Subject: Robot arm for our spray cells

Hello,

We build coating cells for furniture and ceramics works. We need a six-axis industrial robot arm on its own floor plinth, delivered with our small automatic spray gun. We expect to take 1,500 a year.

It must carry 20 kg and reach 1,811 mm from its upright axis to the wrist centre. The gun weighs only half a kilogram, but heavier heads will follow. Their centre of gravity may lie 100 mm ahead of the tool flange and 100 mm off its axis. The arm must work in every direction round its base, with no dead sector. The three main axes should reach 150°/s and the wrist axes 300°/s. With its lines connected, the wrist must tilt 120° each way and turn the gun 240° each way. It should return to a taught point within 0.5 mm.

The gun has two M5 threads 18 mm apart and takes two 6 mm air hoses at 6 bar. Hoses must not hang loose near the work, where they catch on parts. Our cabinet supplies 240 V three-phase to each motor, 16 A continuous and 2.5 times that for a second.

The plinth may cover 1.25 by 1.1 m. Our fitters set M16 floor studs and tighten them to 20 kN each. Their hoists lift 300 kg. They must be able to change any motor on site without parting the arm at its joints.

The cells run two shifts. Water-based overspray settles on everything; there is no explosive atmosphere. ISO 10218-1 applies. If the control fails at full speed, the three main axes must still be stopped mechanically.

We assume you have what any robot builder has: machining, welding and sheet shops, gear cutting, heat treatment, printing and coating, with suppliers for forgings, extrusions, mouldings, die and sand castings, and drives.

Regards,
Cell engineering

**Design reasoning**

**What the load asks of each axis**

1. **Load cases.** 20 kg weighs 196 N. Its centre may lie 200 mm ahead of the wrist centre and 100 mm aside, so √(200² + 100²) = 224 mm away. That puts up to 196 × 0.224 = 44 N m on J4 and J5, and 196 × 0.1 = 20 N m on J6. At full stretch the load puts 196 × (1.661 + 0.224) = 370 N m on J2. With the arm's own weight I estimate 1,100 N m at J2 and 400 N m at J3.

2. **Link lengths.** J2 stands 150 mm ahead of J1 and 525 mm above the foot. The upper arm is 790 mm; the wrist centre lies 835 mm ahead of J3 and 250 mm above it. Reach is 150 + 790 + √(250² + 835²) = 1,811.6 mm.

**Hoses decide the forearm**

3. **An open passage along J4.** The usual slim forearm has its wrist motors behind the elbow and concentric shafts down the middle. Those shafts would fill the space that the hoses need. I put the J5 and J6 motors in a side beam and drive along it. The J4 liner then has a clear 48 mm bore, and the wrist is held from one side. Hoses cross its open side and leave through a 45 mm liner in the flange.

4. **Gears round the holes.** J4 has a 45:1 hypoid ring on a hollow spindle, behind a 20:34 spur pair. J5 has two such spur pairs and a 26:1 hypoid; J6 has one pair, a 24:1 hypoid and 36:45 bevels. The J5 and J6 rings share the J5 axis. Shims set every hypoid and bevel mesh.

**Drives**

5. **Motor against need.** J1 to J3 have bought cycloidal reducers, whose own bearings carry the links.

| Axis | Motor × ratio, before losses | Rated | Needed |
|---|---|---|---|
| J2 | 11 × 137 = 1,507 N m | 1,200 | about 1,100 |
| J3 | 4 × 140 = 560 N m | 412 | about 400 |
| J4 | 1.6 × 76.5 = 122 N m | 80 | 44 and the side beam's weight |
| J5 | 1.27 × 75.1 = 95 N m | 64 | 39 + 0.8 × 20 = 55, as J6's drive also pushes on J5 |
| J6 | 1.27 × 51 = 65 N m | 43 | 20 |

   The 4 N m motor at J2 would give 548 N m, half of what is needed. The 11 N m motor does without a balancer. J1 uses the same large motor through 141:1, rated 900 N m and 2,450 N m at peak.

6. **Speed.** The motors turn at 5,000 rpm at most. J1 at 195°/s needs 32.5 × 141.3 = 4,590 rpm; the other axes need less or about the same. Tilting J5 also turns J6 by 0.8 of the angle. With both at 300°/s, J6's motor must supply 300 + 240 = 540°/s, and it can give 588.

**A stop for more than one turn**

7. **J1's swinging dog.** J1 turns ±185°, so a post and a fixed dog would collide before the circle is closed. The turret's dog hangs on a dowel. The post pushes it aside until one horn lies on the roof of its slot and the other holds the post, at ±188°. At peak torque the post takes 2,450 / 0.158 = 15.5 kN about 39 mm above the deck. A 28 mm pin bends with 605 N m / 2,155 mm³ = 281 MPa, below the yield of S355. In a runaway the pin is meant to bend as a fuse and be renewed. But fully yielded it resists with only 3,659 mm³ × 345 MPa (S355 over 16 mm thick) = 1.26 kN m. Without the buffer's share, J1's 1.25 kJ would bend it by 0.99 rad, or 57°, and the dog may ride over it. J2 has buffers on similar pins; J3 has one buffer on a bush. J2's forward travel ends at 110°, by a second lug on the upper arm. At 160° the elbow axis would lie 217 mm below the robot's foot, and the arm would strike plinth or floor before its buffer. At 113°, where lug and buffer meet, the axis lies 525 − 790 × 0.391 = 216 mm above the foot, and the arm's 88 mm eye clears the plinth by 128 mm. This costs some reach low in front. The dog returns by its weight, so the robot must stand upright.

**Holding it to the floor**

8. **A wide plinth.** Loose, 470 kg on a half width of 0.47 m resists 2.2 kN m, less than J2's 3 kN m peak. Studded through the plinth it resists 2 × 20 × (0.825 + 0.115) = 38 kN m. Studs straight through the robot's 290 mm bolt square would resist slewing with 4 × 20 × 0.3 × 0.205 = 4.9 kN m at a friction of 0.3. A J1 crash may bring 9 kN m by estimate. The plinth's studs lie 0.593 m from their centre and give 14 kN m.

**Materials and making at 1,500 a year**

9. **Iron below, aluminium above.** The base is grey iron; turret and upper arm are ductile iron. An aluminium upper arm of the same shape would weigh less but bend about 2.4 times as far. From the elbow on, every kilogram loads J2 and J3, so these castings are A356.

10. **Processes.**
   - Sand castings for the nine links, housings and cast covers: 1° draft or more, about 3 mm on machined faces, cores for rooms and passages.
   - A moulded ABS cover over the J1 and J2 motors.
   - Plinth of a 20 mm flame-cut top and 6 mm laser-cut walls, welded and then painted.
   - Laser-cut and bent sheet for guards, trays and the gun bracket.
   - Turned spindles, hubs and flange, ground where seals run.
   - Milled blocks for gear plates and the J5 gear case.
   - Hobbed spur gears, hardened, with flanks left as hobbed. They are louder and have 0.12 to 0.16 mm of backlash.
   - Bought: motors with brakes and absolute encoders, reducers, hypoid and bevel sets, bearings, seals, connectors.

**Lines that twist**

11. **Cables.** J1's leads lie along its axis for 450 mm and twist 185 / 0.45 = 411° a metre; the encoder cables bear 436. Motor leads pass there as loose cores. The wrist harness has 605 mm along J4, so 331° a metre against 334 allowed. That leaves 6 mm for clamping errors, so its clips must be set to a gauge, and its life tried on a twisting rig. It plugs in on the elbow and can be changed alone. The hoses run 1,400 mm from elbow to flange, through a loose eye at the forearm's mouth.

**Order of assembly**

- Weld the plinth; screw on the base with stop pin, cable pipe and J1 reducer.
- Add centre gear, turret with dog, J1 motor, J2 reducer and motor.
- Add upper arm, J3 reducer, elbow and J3 motor.
- Fit J4 bearing, spindle, ring gear and sleeve; screw on the forearm, then fit liner and J4 drive.
- Fit gear plate and nose, then both wrist motors through the forearm's side opening.
- Add wrist, gun, harnesses, connector plate and covers.

**Service.** Each motor comes out with its links in place; prop the arm first, since the brake leaves with the motor. For J5, cut the hose tie, take off the forearm cover and one coupling shell, and lift motor and gear case out together. J6 follows once the coupling is off. Point the forearm down first, to keep the wrist oil behind the gear plate. For J4, drain its oil first, with the forearm pointing up.

**Check against the brief**

Two changes called for below are not yet in the model: it still has only two eye bolts, and a J1 stop that is too weak.

- 20 kg: not shown yet. J2 at 1,100 of 1,200 N m and J3 at 400 of 412 are too close for estimates. Their moments, and that of J4's side beam, must be summed from the modelled masses before release. J3 is tightest and may need a larger reducer. 12 kg of equipment on the elbow would use up J2's last 100 N m.
- Reach 1,811 mm: met.
- All directions: met, 370°.
- Speeds: the gearing allows 175°/s or more on the main axes and 360°/s or more on the wrist axes singly; with full load to be tested.
- Wrist ±120° and ±240°: travel met, ±140° and ±270°. At ±140° the gun passes the forearm by only some 4 mm by estimate; this gap has to be measured in the model. Whether the connected hoses follow that far is still to be tried.
- Return within 0.5 mm: to be tested. J1's spur backlash alone is 0.16 / 100 / 36.75 × 2,000 = 0.09 mm; the reducers' lost motion and the wrist gears' play have to be added.
- Gun and supplies: met; two M5 screws 18 mm apart, two 6 mm hoses at 6 bar, 14 A at most.
- Hoses near the work: to be tested for catching; they run inside the forearm and flange, with short open stretches at the gun and across the wrist, and open loops at the elbow. They flex tightly there and are wearing parts; life in two shifts is to be tested.
- Plinth: met, 1.12 by 0.96 m.
- Lifting: weight met, robot 250 kg and plinth some 220 kg; hanging upright missed. The two eye bolts alone do not keep the robot upright; slings must steady the folded arm. Before release the turret must get a third eye, with all three set round the folded robot's centre of gravity so that it hangs upright; their places, and the slings' way past the arm, have to be worked out.
- Motor changes: met.
- Overspray: seals and covers to be tested.
- Runaway stop and ISO 10218-1: J1's stop fails by the sum above; the rest is to be tested. J2's forward buffer acts while the upper arm is still 128 mm clear of the plinth. A forearm that points down can still strike plinth or floor first, wherever J2's stop lies; this stays open, and the risk assessment must settle what prevents it. J1 may hold some 1.25 kJ, and the iron at the pin's mouth may chip. J1 needs a thicker pin or a buffer that takes up more, and J2's and J3's stops need the same energy sum.
- 1,500 a year: the processes suit it; capacity is not yet planned.

design.py (build123d, millimetres) builds the pieces and their assembly, and ends with product, the parts list, where each made piece names the folder of its shop programs. Its other words: bodies: what moves as one, the first standing still; joins: how the copies of a body hold; joints: a tree, each at 0 in the pose drawn; stops: copies that meet at the end of a range; couples: gears, screws, belts and cables; followers: pushed along until they touch; order: each copy with the way it comes from, and how far; show: about six seconds of the product at work; stands: false if it is held, hung or bolted down; mounted: what a wall, door or bench holds; pushed: stays until it is moved on; carries: the load of its use; yearly: how many are made in a year; spec: the ratings, loads, sizes and flows of such a product; drives: what moves each axis; tools: tool points with their payload; harnesses: wires and cables with their ends, holds and runs, cut to length; tolerances: datums, sizes and fits that matter, by piece. Part 1 of 5:

FILE: design.py
"""Six-axis hollow-wrist robot for 20 kg at 1811 mm, on its plinth, with a spray gun.

Each link is drawn in its own frame: x forward, y to the robot's left, z up, with the upper arm upright and the forearm level.
"""

import math
from typing import NamedTuple

from build123d import *


# ---------------------------------------------------------------- kinds of feature
# A cut is made from one side of the piece ("+X", "-Y", ...), at a level on that axis; "at" holds the other two coordinates.


class Land(NamedTuple):
    """A milled flat: all that stands over the level is taken off between the limits u and v."""
    name: str
    side: str
    level: float
    u: tuple
    v: tuple
    corner: float = 25
    over: float = 7


class Seat(NamedTuple):
    """A round pocket or bore. With fit it is H7 and has a lead-in; cored is its size as cast."""
    name: str
    side: str
    level: float
    d: float
    depth: float
    at: list = [(0, 0)]
    cored: float = 0
    fit: bool = False


class Pocket(NamedTuple):
    """A milled recess inside an outline, from a level down."""
    name: str
    side: str
    level: float
    corners: list
    depth: float


class Holes(NamedTuple):
    """Drilled holes, tapped as deep as thread, or reamed, or under a counterbore of diameter head that starts at over."""
    name: str
    side: str
    level: float
    at: list
    d: float
    depth: float
    thread: float = 0
    head: float = 0
    over: float = 0
    ream: bool = False
    fine: float = 0

    @property
    def pitch(self):
        return self.fine or PITCH[self.d]

    @property
    def drill(self):
        return round(self.d - self.pitch + 0.01, 1) if self.thread else self.d


class Turned(NamedTuple):
    """A turned piece from z = start: (diameter, z at which it ends) outside and inside; flare widens the bore's first mouth."""
    start: float
    outside: list
    inside: list = []
    flare: float = 0


class Panel(NamedTuple):
    """A flat of a sheet piece. Holes and taps are (u, v, d); a flange is (from, to, angle, Panel), with this flat on its right."""
    corners: list
    holes: list = []
    taps: list = []
    windows: list = []
    flanges: list = []
    relief: bool = False
    nuts: list = []  # M5 self-clinching


class Gear(NamedTuple):
    module: float
    teeth: int
    width: float
    blank: Turned
    key: tuple = ()


class Hypoid(NamedTuple):
    """A lapped pair of 20 degrees pressure angle. The pinion's sizes count from the rear face of its bearings."""
    starts: int
    teeth: int
    module: float  # normal, at the middle of the face
    spiral: float  # of the pinion
    hand: str
    offset: float
    bearings: float
    collar: float
    face: tuple  # from, to

    @property
    def ratio(self):
        return self.teeth / self.starts


class Motor(NamedTuple):
    name: str
    frame: float
    pilot: float
    circle: float
    screw: float
    flange: float
    lengths: tuple  # stator, brake, encoder
    shaft: tuple  # diameter, shoulder, end, thread in the end
    key: tuple  # width, reach from the axis
    plugs: tuple  # power, encoder
    grams: float


class Reducer(NamedTuple):
    name: str
    d: float
    width: float
    spigot: tuple
    back: float
    carrier: float
    pilot: float
    bores: tuple  # discs, output plate
    crank: float
    sun: float
    pins: int
    case_holes: Holes
    output_holes: Holes
    grams: float
    centre_seat: tuple = ()  # for the bearing of a hollow reducer's centre gear


def polar(r, angle, centre=(0, 0)):
    return centre[0] + r * math.cos(math.radians(angle)), centre[1] + r * math.sin(math.radians(angle))


def circle_of(n, d, start=0, centre=(0, 0)):
    return [polar(d / 2, start + 360 * k / n, centre) for k in range(n)]


def grid(us, vs):
    return [(u, v) for u in us for v in vs]


def oblong(u0, u1, v0, v1, r=0):
    return [(u0, v0, r), (u1, v0, r), (u1, v1, r), (u0, v1, r)]


def centred(half_u, half_v, r=0, at=(0, 0)):
    return oblong(at[0] - half_u, at[0] + half_u, at[1] - half_v, at[1] + half_v, r)


def mirrored(half):
    """An outline from its half above v = 0."""
    return half + [(u, -v, *r) for u, v, *r in half[::-1]]


def tab(width, length, r=4):
    return [(0, 0), (width, 0), (width, length, r), (0, length, r)]


def sized(points, d):
    return [(*p, d) for p in points]


def grooved(d, z, root=0):
    """The turned steps up to the far side of an O-ring groove at z."""
    return [(d, z - RING_GROOVE[0] / 2), (root or d - 2 * RING_GAP, z + RING_GROOVE[0] / 2)]


def stop_lug(radii, first, last):
    """The outline of a lug between two angles."""
    return [(*polar(r, angle), 4) for r, angle in ((radii[0], first), (radii[1], first), (radii[1], last), (radii[0], last))]


def swung(corners, angle):
    """The same corners, turned about the origin."""
    return [(*polar(math.hypot(u, v), math.degrees(math.atan2(v, u)) + angle), *r) for u, v, *r in corners]


def beside(a, b, share, inset, width):
    """The ends of a stretch that lies to the right of the line from a to b, at a share of its length."""
    way = (Vector(*b[:2]) - Vector(*a[:2])).normalized()
    middle = Vector(*a[:2]) * (1 - share) + Vector(*b[:2]) * share + Vector(way.Y, -way.X) * inset
    return [tuple(middle + way * (k * width / 2))[:2] for k in (-1, 1)]


# ---------------------------------------------------------------- sizes

SHOULDER = (150, 525)  # J2 ahead of J1 and above the foot
UPPER_ARM = 790
ELBOW_RISE = 250
FOREARM = 835
FLANGE_FACE = 100
POSE = (11, 15, 22, -16, 106, -25)
TRAVEL = ((-185, 185), (-100, 110), (-215, 85), (-200, 200), (-140, 140), (-270, 270))
OVERRUN = 3  # from each end of J1, J2 and J3 to the buffer
SPEED = (195, 175, 180, 360, 360, 550)

DRAFT = 1
SLOPE = math.tan(math.radians(DRAFT))
STOCK = 3  # on the machined faces of castings
LEAD_IN = 0.5
PITCH = {3: 0.5, 4: 0.7, 5: 0.8, 6: 1, 8: 1.25, 10: 1.5, 12: 1.75, 16: 2}
CAP_HEAD = {3: (5.5, 2.5), 4: (7, 3), 5: (8.5, 4), 6: (10, 5), 8: (13, 6), 10: (16, 8), 12: (18, 10), 16: (24, 14)}  # ISO 4762: head, key
BUTTON_HEAD = {4: (7.6, 2.2, 2.5), 5: (9.5, 2.75, 3), 6: (10.5, 3.3, 4)}  # ISO 7380: head, height, key

RING_GROOVE = (2.8, 1.5)  # for O-rings of 2 mm cord, squeezed by a quarter
RING_GAP = RING_GROOVE[1]
DOWEL_PLAY, DOWEL_POSITION = 0.03, 0.03  # a dowel is tight in one piece and slides into the other; both holes of a pair are reamed in one set-up
PINCH = 0.2  # a clamped bearing stands so far out of its seat
CLINCH = (6.4, 0.9, 8.7, 2)  # M5 self-clinching nut: shank, its length, body, its height
LOCK_NUT = (15, 1, 25, 5)  # KM2: thread, pitch, outside, width
TAB_WASHER, LOCK_TAB = (21, 28, 1), 4  # MB2: ring, over the tabs, thickness; width of a tab
SHIM_T, PAPER_T = 0.5, 0.5  # shims are picked from 0.3 to 0.7 in steps of 0.02, for contact pattern and backlash
BALL_BEARINGS = {"6000": (10, 26, 8), "6800": (10, 19, 5), "7203": (17, 40, 12), "6901": (12, 24, 6), "6816": (80, 100, 10), "6818": (90, 115, 13)}
END_FLOAT = 0.3  # of a spur gear's shaft between the shoulders of its two ball bearings
TAPER_BEARING = (20, 37, 12, 12, 9)  # 32904: bore, outside, width in all, of the cone, of the cup
TAPER_PAIR = (17, 47, 33, 4.75)  # two 30303 D back to back, with their spacers: bore, outside, over the cones, from cone to cup
ROLLER_BEARINGS = {"J4": (80, 120, 16), "J5": (60, 90, 13), "J6": (70, 100, 13)}
SHIMS = {"J4": (80.3, 94), "J5": (60.3, 71), "J6": (70.3, 81), "Pinion": (17.1, 24), "Stack": (28.1, 39.8), "Idler": (20.1, 28)}
SEALS = [(10, 22, 7), (14, 22, 4), (30, 47, 7), (35, 52, 7), (55, 65, 8), (70, 85, 8), (70, 90, 10), (80, 100, 10), (90, 110, 12)]
END_WASHERS = {3: ("Pinion washer", 13, 2), 6: ("Penny washer", 30, 1.5), 8: ("Idler washer", 28, 6), 10: ("Buffer washer", 34, 3)}
CLIP_WALL, CLIP_LEG = 2.3, 1.8
THINNING = {1: 0.06, 2: 0.08}  # of a spur gear's tooth, by module: a pair has twice this as backlash, more than hardening takes up
# The flanks stay as hobbed under their case, as no machine here grinds or hones teeth
MESH_GAP = 0.2  # between the pitch surfaces of bought gears

# Motors
LARGE = Motor("AC servo motor 130 mm, 2.5 kW, 11 N m, 240 V, 14 A, 5000 rpm at most, with shaft seal, brake and absolute encoder", 130, 110, 145, 8, 12, (120, 45, 38), (24, 16, 50.5, 6), (8, 15), ("M23 6", "M12 8"), 10500)
MEDIUM = Motor("AC servo motor 90 mm, 1 kW, 4 N m, 240 V, 5.1 A, 5000 rpm at most, with shaft seal, brake and absolute encoder", 90, 80, 100, 6, 9, (100, 35, 32), (19, 8, 35, 5), (6, 12), ("M17 6", "M12 8"), 5000)
SMALL = Motor("AC servo motor 60 mm, 0.5 kW, 1.6 N m, 240 V, 2.5 A, 5000 rpm at most, with shaft seal, brake and absolute encoder", 60, 50, 70, 5, 7, (70, 26, 22), (9, 18, 29.5, 3), (3, 5.7), ("M17 6", "M12 8"), 1900)
SLIM = SMALL._replace(name="AC servo motor 60 mm, 0.4 kW, 1.27 N m, 240 V, 2 A, 5000 rpm at most, with shaft seal, brake and absolute encoder", plugs=("Micro-Fit 2x3", "Micro-Fit 2x4"), grams=1700)
SOCKET = {"M23 6": (26, 26), "M17 6": (21, 22), "M12 8": (15, 16), "Micro-Fit 2x3": (11, 10), "Micro-Fit 2x4": (14, 10)}  # width, height
MOTOR_PILOT, ENCODER_SHARE = 3, 0.8

PIN_R, POST_R, ECCENTRIC, SPIGOT_RING, REDUCER_PILOT = 2, 9, 1.2, 2.5, 4
J1_RATIO, J2_RATIO, J3_RATIO = 36.75, 137, 140
J2_INPUT, J3_INPUT = (35, 12, 76), (30, 8, 71)  # hub; from, to, off the motor's flange
J1_CASE_CIRCLE = 236
J1_OUTPUT = [polar(70, post + k) for post in (60, 180, 300) for k in (-20, 0, 20)]
J2_CASE = circle_of(12, 192, 15)
J2_OUTPUT = [polar(62, post + k) for post in (60, 180, 300) for k in (-30, -10, 10, 30)]
J3_CASE = circle_of(12, 151, 15)
J3_OUTPUT = [polar(52, side + k) for side in (0, 90, 180, 270) for k in (-15, 15)]
CARRIER_BOSS, CARRIER_SHOULDER = (132, 4), 8  # diameter, height; depth under the carrier's face
CENTRE_SEAT = (Seat("centre gear bearing", "-Z", -CARRIER_BOSS[1], BALL_BEARINGS["6818"][1], CARRIER_BOSS[1] + CARRIER_SHOULDER, fit=True), Seat("relief", "-Z", CARRIER_SHOULDER, 109, 2))
J1_REDUCER = Reducer("hollow two-stage cycloidal reducer, 980 N m, 36.75:1", 262, 63, (210, 5), 0, 200, 100, (88, 73), 70, 42, 52,
                     Holes("case", "-Z", 0, circle_of(24, J1_CASE_CIRCLE, 7.5), 10, 24, 20), Holes("output", "+Z", 65, J1_OUTPUT, 12, 18, 17), 19500, CENTRE_SEAT)
J2_REDUCER = Reducer("two-stage cycloidal reducer, 1225 N m, 137:1", 210, 50, (172, 24), 24, 160, 90, (40, 24), 44, 10, 40,
                     Holes("case", "+Z", 41, J2_CASE, 9, 41, head=14, over=9), Holes("output", "+Z", 52, J2_OUTPUT, 10, 18, 16), 13900)
J3_REDUCER = Reducer("two-stage cycloidal reducer, 412 N m, 141:1", 166, 34, (136, 34), 34, 126, 70, (22, 34), 34, 7.5, 40,
                     Holes("case", "+Z", 27, J3_CASE, 6.6, 27, head=11, over=7), Holes("output", "+Z", 36, J3_OUTPUT, 10, 18, 16), 6500)

PLINTH_X, PLINTH_Y, PLINTH_H = (-485, 635), (-480, 480), 200
PLINTH_TOP, PLINTH_WALL, PLINTH_LIP = 20, 6, 10
PLINTH_END = PLINTH_X[1] - PLINTH_X[0] - 2 * PLINTH_LIP
PLINTH_SIDE = PLINTH_Y[1] - PLINTH_Y[0] - 2 * (PLINTH_LIP + PLINTH_WALL)
PLINTH_RIB = 190  # two ribs beside the robot's foot
FOOT_BOLTS = grid((-145, 145), (-145, 145))
ANCHOR_INSET, ANCHOR_D = (85, 125), 18
ANCHORS = grid((PLINTH_X[0] + ANCHOR_INSET[0], PLINTH_X[1] - ANCHOR_INSET[0]), (PLINTH_Y[0] + ANCHOR_INSET[1], PLINTH_Y[1] - ANCHOR_INSET[1]))
ANCHOR_HOLES = Holes("floor studs", "+Z", PLINTH_TOP, ANCHORS, ANCHOR_D, PLINTH_TOP + 8)
PLINTH_FOOT = [inset - PLINTH_LIP - PLINTH_WALL for inset in ANCHOR_INSET]  # from the stud to the two walls
PLINTH_FOOT_FLAT = Panel(oblong(-PLINTH_FOOT[0], PLINTH_FOOT[0], -PLINTH_FOOT[1], PLINTH_FOOT[1], 12), holes=[(0, 0, ANCHOR_D)])
PLINTH_TOP_FLAT = Panel(oblong(*PLINTH_X, *PLINTH_Y, 4), taps=sized(FOOT_BOLTS, 16) + [(210, 190, 10)])
PLINTH_END_FLAT = Panel(oblong(0, PLINTH_END, 0, PLINTH_H - PLINTH_TOP))
PLINTH_SIDE_FLAT = Panel(oblong(0, PLINTH_SIDE, 0, PLINTH_H - PLINTH_TOP))

# Base
FOOT, FOOT_H, FOOT_R = 343, 22, 28
FOOT_EDGE = [(FOOT / 2, -FOOT / 2, FOOT_R), (FOOT / 2, -80, 40), (146, -25), (146, 25), (FOOT / 2, 80, 40)]  # between the corners it runs out into the wall
BASE_H, BASE_WALL, BASE_DECK = 255, 10, 27
BASE_LOW, BASE_HIGH = (322, 108), (268, 104)  # across, corner radius
BASE_BACK, BASE_BOX_Y, BASE_BOX_H = -175, 86, 228
PANEL_SCREWS, PANEL_WINDOW = grid((-72, 72), (24, 117, 210)), oblong(-62, 62, 30, 204, 10)
J1_STOP_R, J1_STOP_SUNK, J1_BUFFER = 158, 60, (28, 40, 48)  # bore, outside, length
J1_STOP_BORE = Seat("stop pin", "+Z", BASE_H, J1_BUFFER[0], J1_STOP_SUNK, [(J1_STOP_R, 0)], fit=True)
J1_STOP_PIN = Turned(-J1_STOP_SUNK, [(J1_BUFFER[0] + 0.03, J1_BUFFER[2])])  # p6; left tough, it bends in a crash and is then renewed
J1_STOP_PIN_HOLE = Holes("draw thread", "+Z", J1_BUFFER[2], [(0, 0)], 10, 19, 16)
J1_BOSS_R, J1_BOSS_FLARE, J1_BOSS_SWEEP = 30, 35, 260  # round the pin; degrees each side; the radius on which it runs down into the wall
J1_BOSS_TIP = (J1_STOP_R + J1_BOSS_R / math.sin(math.radians(J1_BOSS_FLARE)), 0)
J1_BOSS = [(*J1_BOSS_TIP, J1_BOSS_R), *[polar(115, 180 + k * J1_BOSS_FLARE, J1_BOSS_TIP) for k in (-1, 1)]]
MARK_X = J1_STOP_R + J1_BOSS_R - STOCK
MARK_W, MARK_DEPTH = 2.5, 0.6  # J1's zero mark
FOOT_HOLES = Holes("foot bolts", "+Z", FOOT_H - 2, FOOT_BOLTS, 17.5, 24, head=32, over=6)
BASE_OUTPUT = Holes("J1 output screws", "-Z", BASE_H - 25, J1_OUTPUT, 13.5, 29, head=21, over=4)
EARTH_X, EARTH_AT, EARTH_LUG = -160, (47, 45), oblong(38, 75, 15, 54, 9)  # the frame's earth point, in a corner of the connector window
DECK_TOOLING = circle_of(6, 176, 30)
BASE_CUTS = [
    Land("deck", "+Z", BASE_H, (-140, 200), (-140, 140), over=STOCK),
    Seat("reducer pilot", "+Z", BASE_H, J1_REDUCER.pilot, 4.5, cored=66, fit=True),
    Seat("pipe flange", "+Z", BASE_H - 4.5, 86, 4.5, cored=66, fit=True),
    J1_STOP_BORE,
    Holes("tooling holes", "+Z", BASE_H, DECK_TOOLING, 6.6, BASE_DECK + 1),
    Land("foot", "-Z", 0, (-185, 180), (-180, 180), over=STOCK),
    BASE_OUTPUT,
    Land("flat for the mark", "+X", MARK_X, (-60, 60), (280, 226), over=5),
    Land("zero mark", "+X", MARK_X - MARK_DEPTH, (-MARK_W / 2, MARK_W / 2), (BASE_H + 3, BASE_H - 18), corner=MARK_W / 2, over=MARK_DEPTH),
    Land("connector face", "-X", BASE_BACK, (-100, 100), (-15, 245), over=8),
    Holes("connector plate screws", "-X", BASE_BACK, PANEL_SCREWS, 6, 17, 13),
    Holes("earth screw", "-X", EARTH_X, [EARTH_AT], 5, 12, 9.5, head=28, over=2),
    FOOT_HOLES,
]
SOCKETS, BATTERY_Z, INSERT_BACK, INLET_BACK = grid((-30, 30), (127,)), 46, 8, 14  # upright, so that each locking lever swings outward
SOCKET_FLANGE, SOCKET_WINDOW, SOCKET_SCREWS = (21.5, 56.5), (17.5, 41), grid((-16, 16), (-51.5, 51.5))  # half sizes of a bulkhead housing of size 16B
BATTERY_SCREWS = grid((-56, 56), (0,))
SHELF_SCREWS, EARTH_STUDS, AIR_INLETS = grid((0,), (76, 104)), grid((54, -54), (193,)), grid((-14, 14), (194,))
PLATE_T, CONNECTOR_T = 3, 5
CONNECTOR_FLAT = Panel(oblong(-80, 80, 16, 218, 8), holes=sized(PANEL_SCREWS, 6.6) + [(0, BATTERY_Z, 20)],
                       windows=[centred(*SOCKET_WINDOW, 2, at) for at in SOCKETS],
                       taps=[(u + y, v + z, 4) for y, z in SOCKETS for u, v in SOCKET_SCREWS] + [(u, BATTERY_Z, 4) for u, v in BATTERY_SCREWS] + sized(SHELF_SCREWS + EARTH_STUDS, 5) + sized(AIR_INLETS, 12))
SHELF_CLIP = (10, 64)
SHELF_FLAT = Panel([(-11, 62), (8, 62, 3), (8, 112, 3), (-8, 112, 3), (-8, 82, 2), (-11, 82)], holes=sized(SHELF_SCREWS, 5.5),
                   flanges=[((-11, 62), (-11, 82), 90, Panel(tab(20, 73), nuts=[SHELF_CLIP]))])

# J1 drive
TABLE_LOW = BASE_H + J1_REDUCER.width + 2
PIPE = Turned(BASE_H - 9, [(85.96, BASE_H - REDUCER_PILOT - RING_GAP), (80, BASE_H - REDUCER_PILOT - PINCH), (70, 384)], [(62, 384)])
J1_WHEEL_Z, CENTRE_BEARING_Z, CENTRE_FOOT_Z = 336, 356, TABLE_LOW - CARRIER_SHOULDER  # the wheel lies between two bearings; the lower one carries its weight
J1_WHEEL_SCREWS = circle_of(6, 104)
J1_WHEEL = Gear(2, 100, 14, Turned(0, [(204, 14)], [(86, 14)]))
J1_WHEEL_HOLES = Holes("screws", "+Z", 7, J1_WHEEL_SCREWS, 6.6, 8, head=11, over=7)
J1_INPUT_HOLES = Holes("wheel screws", "+Z", J1_WHEEL_Z, J1_WHEEL_SCREWS, 6, 11, 10)
J1_PINION = Gear(2, 26, 17, Turned(0, [(56, 17), (40, 35)], [(24.02, 35)]), (8, 15.3))
J1_MOTOR_ANGLE, J1_MOTOR_Z, J1_PINION_ROOM = 117, 386, 50
J1_MOTOR = polar(J1_WHEEL.module * (J1_WHEEL.teeth + J1_PINION.teeth) / 2, J1_MOTOR_ANGLE)

# Turret
TABLE_R, TABLE_TOP = 140, 374
J2_FACE, J2_MOTOR_Y, TURRET_RIM, TURRET_WALL = -30, 18, 40, 11
CHIN, NOSE_LOW, NOSE_HIGH, BROW = (131, 317), (266, 468), (266, 610), (215, 646)
HOUSING = [(40, 317, 14), (*CHIN, 14), (*NOSE_LOW, 20), (*NOSE_HIGH, 20), (*BROW, 20), (110, 646, 70), (40, 580, 70)]
SKIRT_X, SKIRT = 128, [(TURRET_RIM, 555), (108, 320)]  # the seam to the cover slants across the chin
# The rear wall leads J2's moment into the table, so its root sweeps out to all four sides
WALL_ROOT_SIDE = [(0, 365), (0, 380), (38, 385, 16), (42, 425), (48, 425), (56, 386, 20), (95, 371), (95, 365)]  # x, z
WALL_ROOT_BACK = [(-62, 365), (-62, 371), (J2_FACE, 384, 12), (J2_FACE + 4, 425), (TURRET_RIM - 1, 425), (TURRET_RIM, 383, 5), (52, 383, 10), (74, 370), (74, 365)]  # y, z
J2_STOP_R, J2_STOP_ANGLES = 132, (-88, -131)
J2_BUFFERS = [polar(J2_STOP_R, angle, SHOULDER) for angle in J2_STOP_ANGLES]
BUFFER, STOP_SUNK, STOP_BOSS = (30, 42, 34), 50, 28  # bore, outside, length
STOP_PIN = Turned(-STOP_SUNK, [(BUFFER[0] + 0.05, BUFFER[2])])  # s6; left tough, it bends in a crash and is then drawn by its thread
STOP_PIN_HOLE = Holes("buffer screw", "+Z", BUFFER[2], [(0, 0)], 10, 19, 16)
J2_CLEAR = OVERRUN + math.degrees(math.asin(BUFFER[1] / 2 / J2_STOP_R))
J2_LUG_W, J2_LUG_ENDS = 32.7, (J2_STOP_ANGLES[0] + TRAVEL[1][1] + J2_CLEAR, J2_STOP_ANGLES[1] + TRAVEL[1][0] - J2_CLEAR)
J2_FRONT_LUG = stop_lug((117, 147), J2_LUG_ENDS[0], J2_LUG_ENDS[0] + J2_LUG_W)  # it ends forward travel before the elbow can touch the plinth
J2_LUG = stop_lug((117, 147), J2_LUG_ENDS[1] - J2_LUG_W, J2_LUG_ENDS[1])
# J1 turns more than a full circle, so its dog swings: the base's stop pin pushes it aside until one horn lies on the roof of its slot, and the other holds the pin. It drops back by its weight.
DOG_X, DOG_T, DOG_Z, DOG_HUB, DOG_SWING, DOG_PLAY = -J1_STOP_R, 26, 342, 19, 60, 0.5
DOG_REACH = J1_STOP_R * math.sin(math.radians(TRAVEL[0][1] + OVERRUN - 180)) + J1_BUFFER[1] / 2
DOG_HORN = swung([(DOG_REACH, -35, 9), (DOG_REACH, -57, 6), (*polar(13, 2 * DOG_SWING - 180, (DOG_REACH, -57)), 3)], -DOG_SWING)  # throat, heel and tip, from where they hold the pin
DOG_SIDE = [(-DOG_HUB - 3, DOG_HUB, DOG_HUB - 2), *DOG_HORN]
DOG = [*DOG_SIDE, (0, -82, 40), *[(-u, v, r) for u, v, r in DOG_SIDE[::-1]]]
DOG_SLOT, DOG_ROOF = (DOG_X - DOG_T / 2 - DOG_PLAY, DOG_X + DOG_T / 2 + DOG_PLAY), DOG_Z + swung(DOG_HORN, -DOG_SWING)[-1][1]
DOG_PIN, DOG_FORK_Y = (20, 60), 84
DOG_PIN_HOLE = Holes("draw thread", "+Z", DOG_PIN[1], [(0, 0)], 10, 28, 18)
DOG_PIN_SEAT = Holes("dog pin", "-X", DOG_X - DOG_PIN[1] / 2, [(0, DOG_Z)], DOG_PIN[0] - 0.03, DOG_PIN[1] + 1.5, head=28, over=STOCK, ream=True)
DOG_BORE = Seat("pivot", "-X", -DOG_T / 2, DOG_PIN[0] + 0.1, DOG_T + 1, fit=True)  # greased
EYE_FRONT, EYE_REAR = (190, 4), (-151, 10)
TABLE_CLIP, TOOLING_HOLES = (-38, -76), [polar(120, angle) for angle in (26, 270, 330)]
SHIELD_SCREWS, SHIELD_FOOT = grid((52,), (410, 560)), grid((-98, -66), (20,))
TABLE_HOLES = Holes("J1 case screws", "+Z", TABLE_LOW + 38, [polar(J1_CASE_CIRCLE / 2, a) for a in (37.5, 52.5, 67.5, 172.5, 187.5, 232.5, 247.5, 292.5, 307.5)], 11, 40, head=18, over=28)
TURRET_CUTS = [
    Land("J1 face", "-Z", TABLE_LOW, (-196, 160), (-152, 170)),
    Land("dog slot", "-Z", DOG_ROOF, DOG_SLOT, (-DOG_FORK_Y - 22, DOG_FORK_Y + 12), corner=10, over=DOG_ROOF - TABLE_LOW),
    Land("room for the dog's hub", "-Z", DOG_Z + DOG_HUB + 2, DOG_SLOT, (-46, 46), corner=10, over=DOG_Z + DOG_HUB + 2 - DOG_ROOF),
    Seat("gear room and J1 spigot", "-Z", TABLE_LOW, J1_REDUCER.spigot[0], 35, cored=204, fit=True),
    Seat("gear room roof", "-Z", 352, 206, 3, cored=76),
    Seat("centre gear bearing", "-Z", 355, 100, 11 + END_FLOAT, cored=76, fit=True),
    Seat("pipe seal", "-Z", 366 + END_FLOAT, 94, 1 - END_FLOAT, cored=76),
    Seat("pipe seal", "-Z", 367, 90, 11, cored=76, fit=True),
    Holes("tooling holes", "-Z", TABLE_LOW, TOOLING_HOLES, 6.6, 56),
    Holes("plug", "-Z", TABLE_LOW, [polar(148, J1_MOTOR_ANGLE)], 10, 13, 10, fine=1),
    Land("motor pad", "+Z", J1_MOTOR_Z, (-184, 13), (-62, 190), corner=6),
    Seat("J1 motor pilot", "+Z", J1_MOTOR_Z, LARGE.pilot, MOTOR_PILOT + RING_GAP, [J1_MOTOR], fit=True),
    Seat("pinion room", "+Z", J1_MOTOR_Z - MOTOR_PILOT - RING_GAP, 60, J1_PINION_ROOM, [J1_MOTOR]),
    Seat("room for the pinion's screw", "+Z", J1_MOTOR_Z - MOTOR_PILOT - RING_GAP - J1_PINION_ROOM, 22, 6, [J1_MOTOR]),
    Holes("plug", "+Z", TABLE_TOP - 3, [(12, -82)], 10, 17, 12, head=14, over=3, fine=1),
    Holes("J1 motor screws", "+Z", J1_MOTOR_Z, circle_of(4, LARGE.circle, 45, J1_MOTOR), 8, 18, 15.5),
    TABLE_HOLES,
    Holes("rear eye bolt", "+Z", J1_MOTOR_Z, [EYE_REAR], 10, 25, 20),
    Holes("front eye bolt", "+Z", BROW[1] - 1.5, [EYE_FRONT], 10, 25, 20, head=28, over=2),
    Holes("shield foot", "+Z", J1_MOTOR_Z, SHIELD_FOOT, 5, 12, 9),
    Holes("equipment holes", "+Z", J1_MOTOR_Z, grid((-151,), (-32, 60)), 5, 12, 9),
    Land("clip pad", "+Z", TABLE_TOP + 3, (-96, -22), (-150, -50), corner=6, over=9),
    Holes("harness clip", "+Z", TABLE_TOP + 3, [TABLE_CLIP], 5, 13, 10),
    Seat("J2 face", "-Y", J2_FACE - STOCK, 222, STOCK, [SHOULDER], cored=160),
    Seat("J2 spigot", "-Y", J2_FACE, J2_REDUCER.spigot[0], 26, [SHOULDER], cored=163, fit=True),
    Seat("J2 floor", "-Y", -7, 166, STOCK, [SHOULDER]),
    Seat("J2 input seal", "-Y", -4, 52, 7.5, [SHOULDER], fit=True),
    Holes("J2 case screws", "-Y", J2_FACE, [(SHOULDER[0] + u, SHOULDER[1] + v) for u, v in J2_CASE], 8, 21, 17),
    Seat("J2 buffers", "-Y", J2_FACE - STOCK, 2 * STOP_BOSS + 2, STOCK, J2_BUFFERS),
    Seat("J2 stop pins", "-Y", J2_FACE, BUFFER[0], STOP_SUNK, J2_BUFFERS, fit=True),
    Holes("range stop screw", "-Y", J2_FACE + 3, [polar(116, -149, SHOULDER)], 8, 17, 13, head=12, over=4),
    Holes("transport screws", "-Y", -141, [(-66, 345), (68, 352)], 8, 18, 14.5, head=16, over=2),
    Holes("transport hole", "-Y", -141, [(-44, 338)], 8, 18, 14.5, head=12, over=2),
    Land("J2 motor face", "+Y", J2_MOTOR_Y, (80, 220), (455, 595), corner=10, over=STOCK),
    Seat("J2 motor pilot", "+Y", J2_MOTOR_Y, LARGE.pilot, 4, [SHOULDER], fit=True),
    Seat("J2 input way", "+Y", J2_MOTOR_Y - 4, 44, 12, [SHOULDER]),
    Holes("J2 motor screws", "+Y", J2_MOTOR_Y, circle_of(4, LARGE.circle, 45, SHOULDER), 8, 18, 15.5),
    Holes("J2 plug", "+Y", 1.5, [polar(77, 0, SHOULDER)], 10, 12, 9, head=14, over=3, fine=1),
    Holes("shield screws", "+Y", TURRET_RIM, SHIELD_SCREWS, 5, 12, 9),
    DOG_PIN_SEAT,
]

# Motor cover, shield and cable box
COVER_WALL, COVER_RIM, COVER_LOW = 3.5, TURRET_RIM + 2, 347
COVER_CHIN = (CHIN[0] + (NOSE_LOW[0] - CHIN[0]) * (COVER_LOW - CHIN[1]) / (NOSE_LOW[1] - CHIN[1]), COVER_LOW)
COVER_TOP = [(-174, 612), (-142, 655), (-66, 678), (70, 670), BROW]
COVER_SIDE = [(-128, COVER_LOW), COVER_CHIN, NOSE_LOW, NOSE_HIGH, *COVER_TOP[::-1], (-174, 530)]
COVER_FRONT = [(0, 300), (134, 300), (230, 396), (230, 606), (120, 716), (0, 716)]  # y, z
COVER_EDGE, CHIN_LUG = 12, 0.25
CHIN_HOLE = Holes("cover screw", "+Z", 0, [(0, 0)], 5, 12, 9)
SHIELD_T, TAB_W = 2.5, 26
TAB_INSET = COVER_WALL + (TURRET_RIM + 2 * SHIELD_T) * SLOPE + 2 * SHIELD_T
TAB_HOLE = (TAB_W / 2, 13)
SHIELD_TABS = [(*beside(COVER_TOP[k], COVER_TOP[k + 1], share, TAB_INSET, TAB_W), -90 - DRAFT, Panel(tab(TAB_W, 24), nuts=[TAB_HOLE])) for k, share in ((0, 0.5), (2, 0.2), (2, 0.8))]
BOX_T, BOX_Y, BOX_TOP, BOX_FRONT = 2, J2_FACE, 590, 32
BOX_DEPTH = TURRET_RIM - BOX_Y - 4 * BOX_T
BOX_FOOT = Panel(tab(70, 16), holes=[(35, 9, 5.5)])
BOX_REAR, BOX_CORNER = (-104, 500), (-80, BOX_TOP - 6)
BOX_SLANT = math.dist(BOX_REAR, BOX_CORNER)
BOX_FLAT = Panel([(-24, 392, 3), (BOX_FRONT, 392, 3), (BOX_FRONT, BOX_TOP), (-74, BOX_TOP), BOX_CORNER, BOX_REAR, (-48, 484, 8), (-24, 455, 8)], flanges=[
    ((-74, BOX_TOP), (BOX_FRONT, BOX_TOP), -90, Panel(oblong(0, BOX_FRONT + 74, 0, BOX_DEPTH), flanges=[((20, BOX_DEPTH), (90, BOX_DEPTH), 90, BOX_FOOT)])),
    (BOX_REAR, BOX_CORNER, -90, Panel([(0, 0), (BOX_SLANT, 0), (BOX_SLANT, BOX_DEPTH), (-60, BOX_DEPTH), (-60, 6, 4), (0, 6)], flanges=[((-20, BOX_DEPTH), (50, BOX_DEPTH), 90, BOX_FOOT)]))])
SHIELD_CLIP, SHIELD_WAY = (-21, 500), (8, 556)
GROMMET = (50, 42, 58, 2.2)  # hole, bore, flange, its thickness

# Upper arm
ARM_PARTING, ARM_DRAFT = -147, 3
ARM_EYES, ARM_WAIST = (108, 88), [(59, 300), (54, 650)]
ARM_J2, ARM_J3, ARM_BACK, ARM_POSTS_Y = J2_FACE - J2_REDUCER.width - 2, -128, -226, -234
ARM_PROFILE = [(ARM_J2 + STOCK, -120), (ARM_J2 + STOCK, 150, 100), (-140, 335, 150), (-140, 672, 30), (ARM_J3 + STOCK, 700, 20), (ARM_J3 + STOCK, 900),
               (-186, 900), (-198, 785, 80), (ARM_BACK, 722, 40), (ARM_BACK, 325, 100), (-155, 20, 200), (-155, -120)]  # y, z
TROUGH_FLOOR = [(-121, -120), (-121, 190, 80), (-166, 318, 20), (-190, 338, 20), (-190, 700, 50), (-180, 740, 50), (-180, 900), (-255, 900), (-255, -120)]
ARM_WALL, ARM_LEDGE = 12, [(76, 84), (96, 102), (96, 134), (76, 148)]
ARM_ROOM, ARM_CORE_HOLES = (88, (350, 685), (-182, -148)), (410, 625)
ARM_POSTS = grid((-43, 43), (342, 660))
EYE_COVER_Y, EYE_COVER_SCREWS = TROUGH_FLOOR[0][0], [polar(64, angle) for angle in (-120, 0, 120)]
ARM_OUTPUT = Holes("J2 output screws", "-Y", ARM_J2 - 22, J2_OUTPUT, 11, 24, head=18, over=18)
ARM_CUTS = [
    Seat("J2 face", "+Y", ARM_J2 + STOCK, 222, STOCK),
    Seat("J2 pilot", "+Y", ARM_J2, J2_REDUCER.pilot, REDUCER_PILOT + RING_GAP, fit=True),
    Seat("J3 face", "+Y", ARM_J3 + STOCK, 182, STOCK, [(0, UPPER_ARM)], cored=120),
    Seat("J3 spigot", "+Y", ARM_J3, J3_REDUCER.spigot[0], 35, [(0, UPPER_ARM)], cored=128, fit=True),
    Holes("J3 case screws", "+Y", ARM_J3, [(u, UPPER_ARM + v) for u, v in J3_CASE], 6, 19, 15),
    ARM_OUTPUT,
    Holes("eye cover screws", "-Y", EYE_COVER_Y, EYE_COVER_SCREWS, 6, 14, 10),
    Holes("harness cover screws", "-Y", ARM_POSTS_Y, ARM_POSTS, 6, 16, 12, head=28, over=2),
    Holes("plug", "-Y", EYE_COVER_Y, [(0, 0)], 10, 35, 12, fine=1),
    Holes("plug", "-Y", -179, grid((0,), (UPPER_ARM, UPPER_ARM + 44)), 10, 17, 14, head=22, over=2, fine=1),
    Holes("earth screw", "-Y", -189.5, [(22, 535)], 5, 14, 11, head=14, over=1),
]
EYE_COVER_FLAT = Panel([(0, 0, 76)], holes=sized(EYE_COVER_SCREWS, 6.6) + [(0, 0, 16)])
COVER_T, STRIP_W, STRIP_Z = 2, 104, (326, 724)
STRIP_TIES, STRIP_SPARES = (360, 455, 550, 645), grid((-43, 43), (366, 636))
STRIP_FLAT = Panel(oblong(-STRIP_W / 2, STRIP_W / 2, *STRIP_Z), holes=sized(ARM_POSTS + STRIP_SPARES, 6.6) + sized(grid((-16, 16), STRIP_TIES), 6), flanges=[
    ((STRIP_W / 2, STRIP_Z[0]), (-STRIP_W / 2, STRIP_Z[0]), -14, Panel(tab(STRIP_W, 108, 8), holes=sized(grid((32, 72), (35, 85)), 6) + sized(grid((10, 20, 84, 94), (98,)), 3))),
    ((-STRIP_W / 2, STRIP_Z[1]), (STRIP_W / 2, STRIP_Z[1]), 15, Panel(tab(STRIP_W, 36, 8), holes=sized(grid((32, 72), (22,)), 6)))])

# Spur stage, the same for J4, J5 and J6, and pinion bearings
PINION = Gear(1, 20, 12, Turned(0, [(22, 12)], [(9.02, 12)]), (3, 5.9))
WHEEL = Gear(1, 34, 10, Turned(0, [(36, 10), (16, 17)], [(10.02, 17)]), (3, 6.4))
PINION_WHEEL = WHEEL._replace(blank=Turned(0, [(36, 10), (25, 18)], [(15.01, 18)]), key=(5, 9.8))
CENTRES = PINION.module * (PINION.teeth + WHEEL.teeth) / 2
SPUR_RATIO = WHEEL.teeth / PINION.teeth
WHEEL_ROOM, PINION_ROOM, ROOM_DEPTH = 40, 26, 24
RETAINER_T, RETAINER_SCREWS = 3, grid((-2, 8), (17,))  # it keeps the drive shaft's bearing in the gear plate
RETAINER_FLAT = Panel([(-7, 8, 1), (-3, 10.5, 4), (3, 10.5, 4), (9, 6.5, 1), (13, 6.5, 1), (13, 22, 4), (-7, 22, 4)], holes=sized(RETAINER_SCREWS, 3.4))
MOTOR_PLATE_T, MOTOR_PLATE = 12, oblong(-41, 52, -32, 32, 7)
MOTOR_TAP = (9.8, 8.5)  # drilled, tapped: the motor's screws end blind, as oil stands behind the plate
MOTOR_PLATE_SCREWS = grid((-36,), (-20, 20)) + grid((44,), (-25, 25))
MOTOR_PLATE_DOWELS = [(-35, 0), (35, -26.5)]
HYPOID_D = 17  # at peak torque the core bends with 380 MPa at J4 and 280 at J5
# All three pinions lie above centre, which takes a right hand.
HYPOID = {"J4": Hypoid(1, 45, 1.55, 84.8, "right", 30, TAPER_PAIR[2], 36, (38, 63)),
          "J5": Hypoid(2, 52, 0.98, 83.4, "right", 22, 4 * BALL_BEARINGS["7203"][2], 56, (62.5, 82.5)),
          "J6": Hypoid(2, 48, 1.04, 83, "right", 22, 4 * BALL_BEARINGS["7203"][2], 56, (66, 90.5))}
PINION_DEPTH, PINION_COLLAR = 25, 23  # from the gear room's mouth to the pinion's bearings
PINION_KEY, PINION_KEY_AT = (5, 14), (4.5, -9)  # DIN 6885 A 5 x 5 x 14: floor, middle
HYPOID_THREAD = (-24, -17)  # for the lock nut that takes the thrust
BEVEL = (36, 45)  # pitch radii on the J5 and J6 axes, and teeth of module 2


def motor_seat(side, level, at):
    """Pilot, pinion way and screws for a 60 mm motor on a plate."""
    return [Seat("motor pilot", side, level, SMALL.pilot, MOTOR_PILOT + RING_GAP, [at], fit=True),
            Holes("pinion way", side, level + MOTOR_PILOT + RING_GAP, [at], 23, MOTOR_PLATE_T - MOTOR_PILOT),
            Holes("motor screws", side, level, circle_of(4, SMALL.circle, 45, at), SMALL.screw, *MOTOR_TAP)]


def motor_plate_cuts(screws, dowels):
    return [*motor_seat("-Z", 0, (0, 0)), Holes("plate screws", "-Z", 0, screws, 4.5, MOTOR_PLATE_T + 1), Holes("dowels", "-Z", 0, dowels, 4, MOTOR_PLATE_T + 1, ream=True)]


MOTOR_PLATE_CUTS = motor_plate_cuts(MOTOR_PLATE_SCREWS, MOTOR_PLATE_DOWELS)

# Elbow
ELBOW_SIDE, ELBOW_LEFT, J3_MOTOR_Y = ARM_J3 + J3_REDUCER.width + 2, 48, -52
DRUM_R, DRUM_BORE, PLATFORM = 84, 68, 95
HEAD_X = (75, 150, 200)  # rear face, crease, front face
HEAD, HEAD_FRONT = (98, 101, 59), (76, 87, 43)  # half width, half height, corner
HEAD_BORE, HEAD_RING, ELBOW_FRONT = 164, 172, 188
HEAD_ROOT_R, J4_BAY_R = 40, 12  # fillets behind and before the wall that carries the head
ELBOW_WEB = [(-48, 40, 5), (40, -62, 5), (ELBOW_FRONT + 3.5, 84, 12), (ELBOW_FRONT + 3.5, 205, 5), (HEAD_X[0] + 3, 205, 5),
             (HEAD_X[0] + 3, PLATFORM + STOCK + 2, HEAD_ROOT_R), (-78, PLATFORM + STOCK + 2, 4), (-78, 82, 4), (-48, 82, 6)]
J4_WHEEL, J4_MOUTH = (132, -HYPOID["J4"].offset), 118
J4_MOTOR = (J4_WHEEL[0], J4_WHEEL[1] + CENTRES)
J4_CUPS, J4_ROOM = J4_MOUTH + PINION_DEPTH + TAPER_PAIR[3], 26.5
J4_SHOULDER = J4_CUPS + TAPER_PAIR[2] - 2 * TAPER_PAIR[3]
THRUST_T, J4_THRUST_SCREWS = 4, grid((-19.5, 19.5), (-19.5, 19.5))
J4_THRUST_FLAT = Panel(centred(J4_ROOM - 0.3, J4_ROOM - 0.3, 9.7), holes=[(0, 0, 43)] + sized(J4_THRUST_SCREWS, 4.3))
J4_PLATE, J4_PLATE_SCREWS, J4_PLATE_DOWELS = oblong(-41, 59, -32, 32, 5), grid((-36,), (-12, 12)) + grid((54,), (-27, 27)), grid((-35,), (-26, 26))
J4_PLATE_CUTS = motor_plate_cuts(J4_PLATE_SCREWS, J4_PLATE_DOWELS)
J4_GASKET_FLAT = Panel(J4_PLATE, holes=sized(J4_PLATE_SCREWS + J4_PLATE_DOWELS, 4.3),
                       windows=[[(-14, -12, 8), (4, -J4_ROOM, 8), (CENTRES + J4_ROOM, -J4_ROOM, 10), (CENTRES + J4_ROOM, J4_ROOM, 10), (4, J4_ROOM, 8), (-14, 12, 8)]])
J3_STOP_R, J3_STOP_ANGLE, J3_BUFFER = 112, 25, (24, 36, 26)  # bore, outside, length
STOP_BUSH = Turned(0, [(J3_BUFFER[1], 4), (J3_BUFFER[0], 14)], [(16.2, 14)])  # the buffer sits on it and on the head of its screw
J3_CLEAR = OVERRUN + math.degrees(math.asin(J3_BUFFER[1] / 2 / J3_STOP_R))
J3_LUG = stop_lug((100, 128), J3_STOP_ANGLE - TRAVEL[2][0] + J3_CLEAR, J3_STOP_ANGLE - TRAVEL[2][1] - J3_CLEAR)
J4_AXIS, J4_BEARING_X = (0, ELBOW_RISE), 164
J4_CLAMP_SCREWS, J4_SCREWS = circle_of(8, 134, 22.5), circle_of(8, 67, 22.5)
REAR_SCREWS, REAR_DOWELS = circle_of(8, 190, 22.5), grid((0,), (-92, 92))
GUARD_SCREWS, GUARD_LIP_SCREWS = grid((158, 178), (102,)), grid((-36, 30), (140,))
ELBOW_CLIP, TRAY_X, TRAY_Y = (-76, 172), (-55, 5), (-84, 130)
TRAY_SCREWS = grid((-44, -6), (-64,)) + [(-1.5, 40)]
ELBOW_OUTPUT = Holes("J3 output screws", "+Y", ELBOW_SIDE + 28, J3_OUTPUT, 11, 30, head=18, over=12)
ELBOW_CUTS = [
    Land("J3 face", "-Y", ELBOW_SIDE, (-100, 205), (-100, 124), over=STOCK),
    Seat("J3 pilot", "-Y", ELBOW_SIDE, J3_REDUCER.pilot, REDUCER_PILOT + RING_GAP, fit=True),
    Seat("J3 input seal", "-Y", ELBOW_SIDE + REDUCER_PILOT + RING_GAP, 47, 7.5, fit=True),
    Holes("J3 stop", "-Y", ELBOW_SIDE, [polar(J3_STOP_R, J3_STOP_ANGLE)], 16, 24, 21),
    Holes("range stop screw", "-Y", ELBOW_SIDE, [polar(J3_STOP_R - 8, J3_STOP_ANGLE - 15)], 8, 22, 19.5),
    Holes("rib holes", "-Y", ELBOW_SIDE, grid((88,), (100, 116)), 5, 11, 8),
    Holes("guard screws", "-Y", ELBOW_SIDE, GUARD_SCREWS, 5, 13, 10.5),
    Seat("J3 motor face", "+Y", J3_MOTOR_Y + STOCK, 130, STOCK),
    Seat("J3 motor pilot", "+Y", J3_MOTOR_Y, MEDIUM.pilot, 4, fit=True),
    Seat("J3 input way", "+Y", J3_MOTOR_Y - 4, 38, 25),
    Holes("J3 motor screws", "+Y", J3_MOTOR_Y, circle_of(4, MEDIUM.circle, 45), 6, 17, 13),
    ELBOW_OUTPUT,
    Land("rear face", "-X", HEAD_X[0], (-112, 112), (365, 140)),
    Holes("rear cover dowels", "-X", HEAD_X[0], [(u, ELBOW_RISE + v) for u, v in REAR_DOWELS], 6, 9, ream=True),
    Seat("rear cover O-ring", "-X", HEAD_X[0], HEAD_RING, RING_GAP, [J4_AXIS], cored=HEAD_BORE),
    Seat("clamp ring face", "-X", J4_BEARING_X - STOCK, 150, STOCK + PINCH, [J4_AXIS], cored=104),
    Seat("J4 bearing", "-X", J4_BEARING_X + PINCH, 120, 16 - PINCH, [J4_AXIS], cored=104, fit=True),
    Holes("clamp ring screws", "-X", J4_BEARING_X + PINCH, [(u, ELBOW_RISE + v) for u, v in J4_CLAMP_SCREWS], 5, 15, 12),
    Holes("rear cover screws", "-X", HEAD_X[0], [(u, ELBOW_RISE + v) for u, v in REAR_SCREWS], 5, 15, 12),
    Holes("drum screws", "-X", 2 - DRUM_R, [(-78, 0)], 6, 12, 10, head=12, over=3),

    Holes("drum screws", "-X", 9 - DRUM_R, grid((-78,), (-30, 30)), 6, 12, 10, head=12, over=6),
    Land("front face", "+X", HEAD_X[2], (-95, 95), (145, 355)),
    Seat("J4 front seal", "+X", HEAD_X[2], 110, 12.5, [J4_AXIS], cored=104, fit=True),
    Holes("equipment holes", "+X", HEAD_X[2], circle_of(10, 136, 90, J4_AXIS), 5, 11, 8),
    Land("clip face", "+X", ELBOW_FRONT, (-102, -62), (118, 184), corner=6, over=STOCK),
    Land("guard face", "+X", ELBOW_FRONT, (-76, 58), (108, 156), corner=6, over=STOCK),
    Holes("guard lip screws", "+X", ELBOW_FRONT, GUARD_LIP_SCREWS, 5, 14, 11),
    Holes("harness clip", "+X", ELBOW_FRONT, [ELBOW_CLIP], 5, 13, 10),
    Land("J4 motor plate", "-Z", J4_MOUTH, (99.5, 200), (-63, 58), corner=6, over=STOCK),
    Land("wheel room", "-Z", J4_CUPS + PINCH, *[(at - J4_ROOM, at + J4_ROOM) for at in J4_WHEEL], corner=10, over=J4_CUPS - J4_MOUTH),
    Seat("pinion room", "-Z", J4_MOUTH, PINION_ROOM, ROOM_DEPTH, [J4_MOTOR]),
    Seat("pinion bearings", "-Z", J4_CUPS + PINCH, TAPER_PAIR[1], J4_SHOULDER - J4_CUPS - PINCH, [J4_WHEEL], fit=True),
    Seat("pinion way", "-Z", J4_SHOULDER, 43, 15, [J4_WHEEL]),
    Holes("thrust plate screws", "-Z", J4_CUPS + PINCH, [(J4_WHEEL[0] + u, J4_WHEEL[1] + v) for u, v in J4_THRUST_SCREWS], 4, 16, 13.5),
    Holes("motor plate screws", "-Z", J4_MOUTH, [(J4_MOTOR[0] + v, J4_MOTOR[1] - u) for u, v in J4_PLATE_SCREWS], 4, 12, 9.5),
    Holes("motor plate dowels", "-Z", J4_MOUTH, [(J4_MOTOR[0] + v, J4_MOTOR[1] - u) for u, v in J4_PLATE_DOWELS], 4 + DOWEL_PLAY, 9, ream=True),
    Land("platform", "+Z", PLATFORM, (-95, 35), (-110, 65)),
    Holes("equipment holes", "+Z", PLATFORM, grid((-60, 10), (-70, 30)), 8, 19, 16),
    Holes("tray screws", "+Z", PLATFORM, TRAY_SCREWS, 5, 13, 10),
    Holes("plug", "+Z", ELBOW_RISE + HEAD[1] - 2, [(118, 0)], 10, 22, 20, head=14, over=2, fine=1),
]
REAR_COVER_T = 15
REAR_HOLES = Holes("screws", "-Z", -9, REAR_SCREWS, 5.5, 10, head=10, over=6)
REAR_COVER_CUTS = [Land("joint face", "+Z", 0, (-112, 112), (-112, 112), over=STOCK), Seat("seal", "+Z", 0, 110, 12, cored=96, fit=True),
                   Holes("dowels", "+Z", 0, REAR_DOWELS, 6 + DOWEL_PLAY, 9, ream=True), REAR_HOLES, Holes("hose clip", "-Z", -REAR_COVER_T, [(-24, -74)], 5, 12, 10),
                   Holes("plug", "-Z", -REAR_COVER_T, [(22, -72)], 10, 17, 12, fine=1)]
SPINDLE_RING, SPINDLE_END, J4_PASSAGE = J4_BEARING_X - 3.5, 206, 56
J4_SPINDLE = Turned(J4_BEARING_X - 7, [*grooved(80, SPINDLE_RING), (80, J4_BEARING_X + 16), (90, SPINDLE_END)], [(54, SPINDLE_END)])
J4_CLAMP = Turned(J4_BEARING_X - 6, [(146, J4_BEARING_X)], [(110, J4_BEARING_X)])
J4_GEAR_X, J4_WEB = J4_WHEEL[0] + HYPOID_D / 2 + MESH_GAP, 145
J4_SLEEVE = Turned(HEAD_X[0] - REAR_COVER_T, [(90, J4_WEB - RING_GAP), (84, J4_WEB)], [(80, 137), (J4_PASSAGE, J4_WEB)])
J4_SPINDLE_HOLES = Holes("forearm screws", "+Z", SPINDLE_END, J4_SCREWS, 6.6, 50)
J4_SLEEVE_HOLES = Holes("forearm screws", "+Z", J4_WEB, J4_SCREWS, 6.6, 9)
J4_CLAMP_HOLES = Holes("screws", "-Z", J4_CLAMP.start, J4_CLAMP_SCREWS, 5.5, 7)
GUARD_X, GUARD_Z, GUARD_LEFT, GUARD_SLANT = 225, (34, 116), 62, (-102, -134)  # the slanted edge's y, below and above
GUARD_LEDGE, GUARD_WING, GUARD_LIP_Y, GUARD_TIE = 28, 74, (-50, 45), 35 - GUARD_SLANT[1]
GUARD_SIDE, GUARD_W = ELBOW_SIDE - 2 * PLATE_T - GUARD_SLANT[1], [GUARD_LEFT - y for y in GUARD_SLANT]
GUARD_LIP = Panel(tab(GUARD_LIP_Y[1] - GUARD_LIP_Y[0], 26), holes=[(y - GUARD_LIP_Y[0], z - GUARD_Z[1] - 3 * PLATE_T, 6) for y, z in GUARD_LIP_SCREWS])
GUARD_EAR = Panel(tab(40, 24), holes=[(x - GUARD_X + PLATE_T + GUARD_WING, GUARD_Z[1] - z, 6.5) for x, z in GUARD_SCREWS])  # on the elbow's side
GUARD_TOP = Panel([(0, 0), (GUARD_W[1], 0), (GUARD_W[1], GUARD_LEDGE, 4), (GUARD_SIDE, GUARD_LEDGE), (GUARD_SIDE, GUARD_WING), (10, GUARD_WING, 4), (0, GUARD_LEDGE, 20)],
                  holes=sized(grid((GUARD_TIE,), (9, 19)), 4), relief=True,
                  flanges=[(*[(y - GUARD_SLANT[1], GUARD_LEDGE) for y in GUARD_LIP_Y], 90, GUARD_LIP), ((GUARD_SIDE, GUARD_WING), (GUARD_SIDE, GUARD_WING - 40), -90, GUARD_EAR)])
GUARD_CHIN = Panel([(0, 0), (GUARD_W[0], 0), (GUARD_W[0] - 52, 96, 8), (0, 96, 8)])  # under the J4 motor
GUARD_CORNERS = [(GUARD_SLANT[0], GUARD_Z[0]), (GUARD_LEFT, GUARD_Z[0]), (GUARD_LEFT, GUARD_Z[1]), (GUARD_SLANT[1], GUARD_Z[1])]
GUARD_FLAT = Panel(GUARD_CORNERS, flanges=[(GUARD_CORNERS[3], GUARD_CORNERS[2], -90, GUARD_TOP), (GUARD_CORNERS[1], GUARD_CORNERS[0], -47, GUARD_CHIN)])
TRAY_W, TRAY_CLIP, POST_CLIP = TRAY_X[1] - TRAY_X[0], (-19, 120), (50, 76)  # it carries the wrist harness's plugs
PLUG_WALL_W, PLUG_WALL_Y, PLUG_X, PLUG_Z = 44, 8, (-44, -22), (40, 20)
PLUG_WALL_END = TRAY_X[0] + PLUG_WALL_W
PLUG_WALL = Panel(tab(PLUG_WALL_W, 46), holes=[(x - TRAY_X[0], z - 2 * SHIELD_T, 12.2) for x, z in grid(PLUG_X, PLUG_Z)])  # for M12 panel plugs
TRAY_FLAT = Panel([(TRAY_X[0], TRAY_Y[0]), (TRAY_X[1], TRAY_Y[0]), (TRAY_X[1], TRAY_Y[1], 4), (-40, TRAY_Y[1], 4), (-40, 108, 4), (PLUG_WALL_END + 3, 68, 4),
                   (PLUG_WALL_END + 3, PLUG_WALL_Y - 3), (PLUG_WALL_END, PLUG_WALL_Y - 3), (PLUG_WALL_END, PLUG_WALL_Y), (TRAY_X[0], PLUG_WALL_Y)], holes=sized(TRAY_SCREWS, 5.5), nuts=[TRAY_CLIP],
                  flanges=[((TRAY_X[0], PLUG_WALL_Y), (PLUG_WALL_END, PLUG_WALL_Y), 90, PLUG_WALL), ((TRAY_X[1], TRAY_Y[0]), (TRAY_X[0], TRAY_Y[0]), 90, Panel(tab(TRAY_W, 86), nuts=[POST_CLIP]))])
SLITS, SLIT_W, SLIT_L = 8, 5, 28  # a liner's end is slit into fingers, whose bead snaps in and out with some 60 N
J4_LINER = Turned(J4_SLEEVE.start - 4, [(86, J4_SLEEVE.start), (79.8, J4_SLEEVE.start + 6), (53.8, SPINDLE_END - 0.1), (54.9, SPINDLE_END + 4)], [(48, SPINDLE_END + 4)], flare=6)

# Forearm; rows are x, y from, y to, half height, corner on the right, corner on the left
ROOT, BEAM_H, BEAM_IN, BEAM_RIM, BEAM_OUT, BEAM_END = 202, 58, 33, 116, 140, 690
BEAM_CORNER, BULKHEAD, MOUTH = 12, 674, 632
PLATE_END = BEAM_END + MOTOR_PLATE_T
NOSE_START = PLATE_END + PAPER_T
BEAM_SEAM = NOSE_START - 0.4  # the beam's rim stops short of the nose, which clamps the gear plate in its recess
NECK = [(ROOT - STOCK, -58, 58, BEAM_H, 34, 34), (400, -54, 52, BEAM_H, 26, 34), (MOUTH + 1, -52, 52, BEAM_H, 21, 8)]
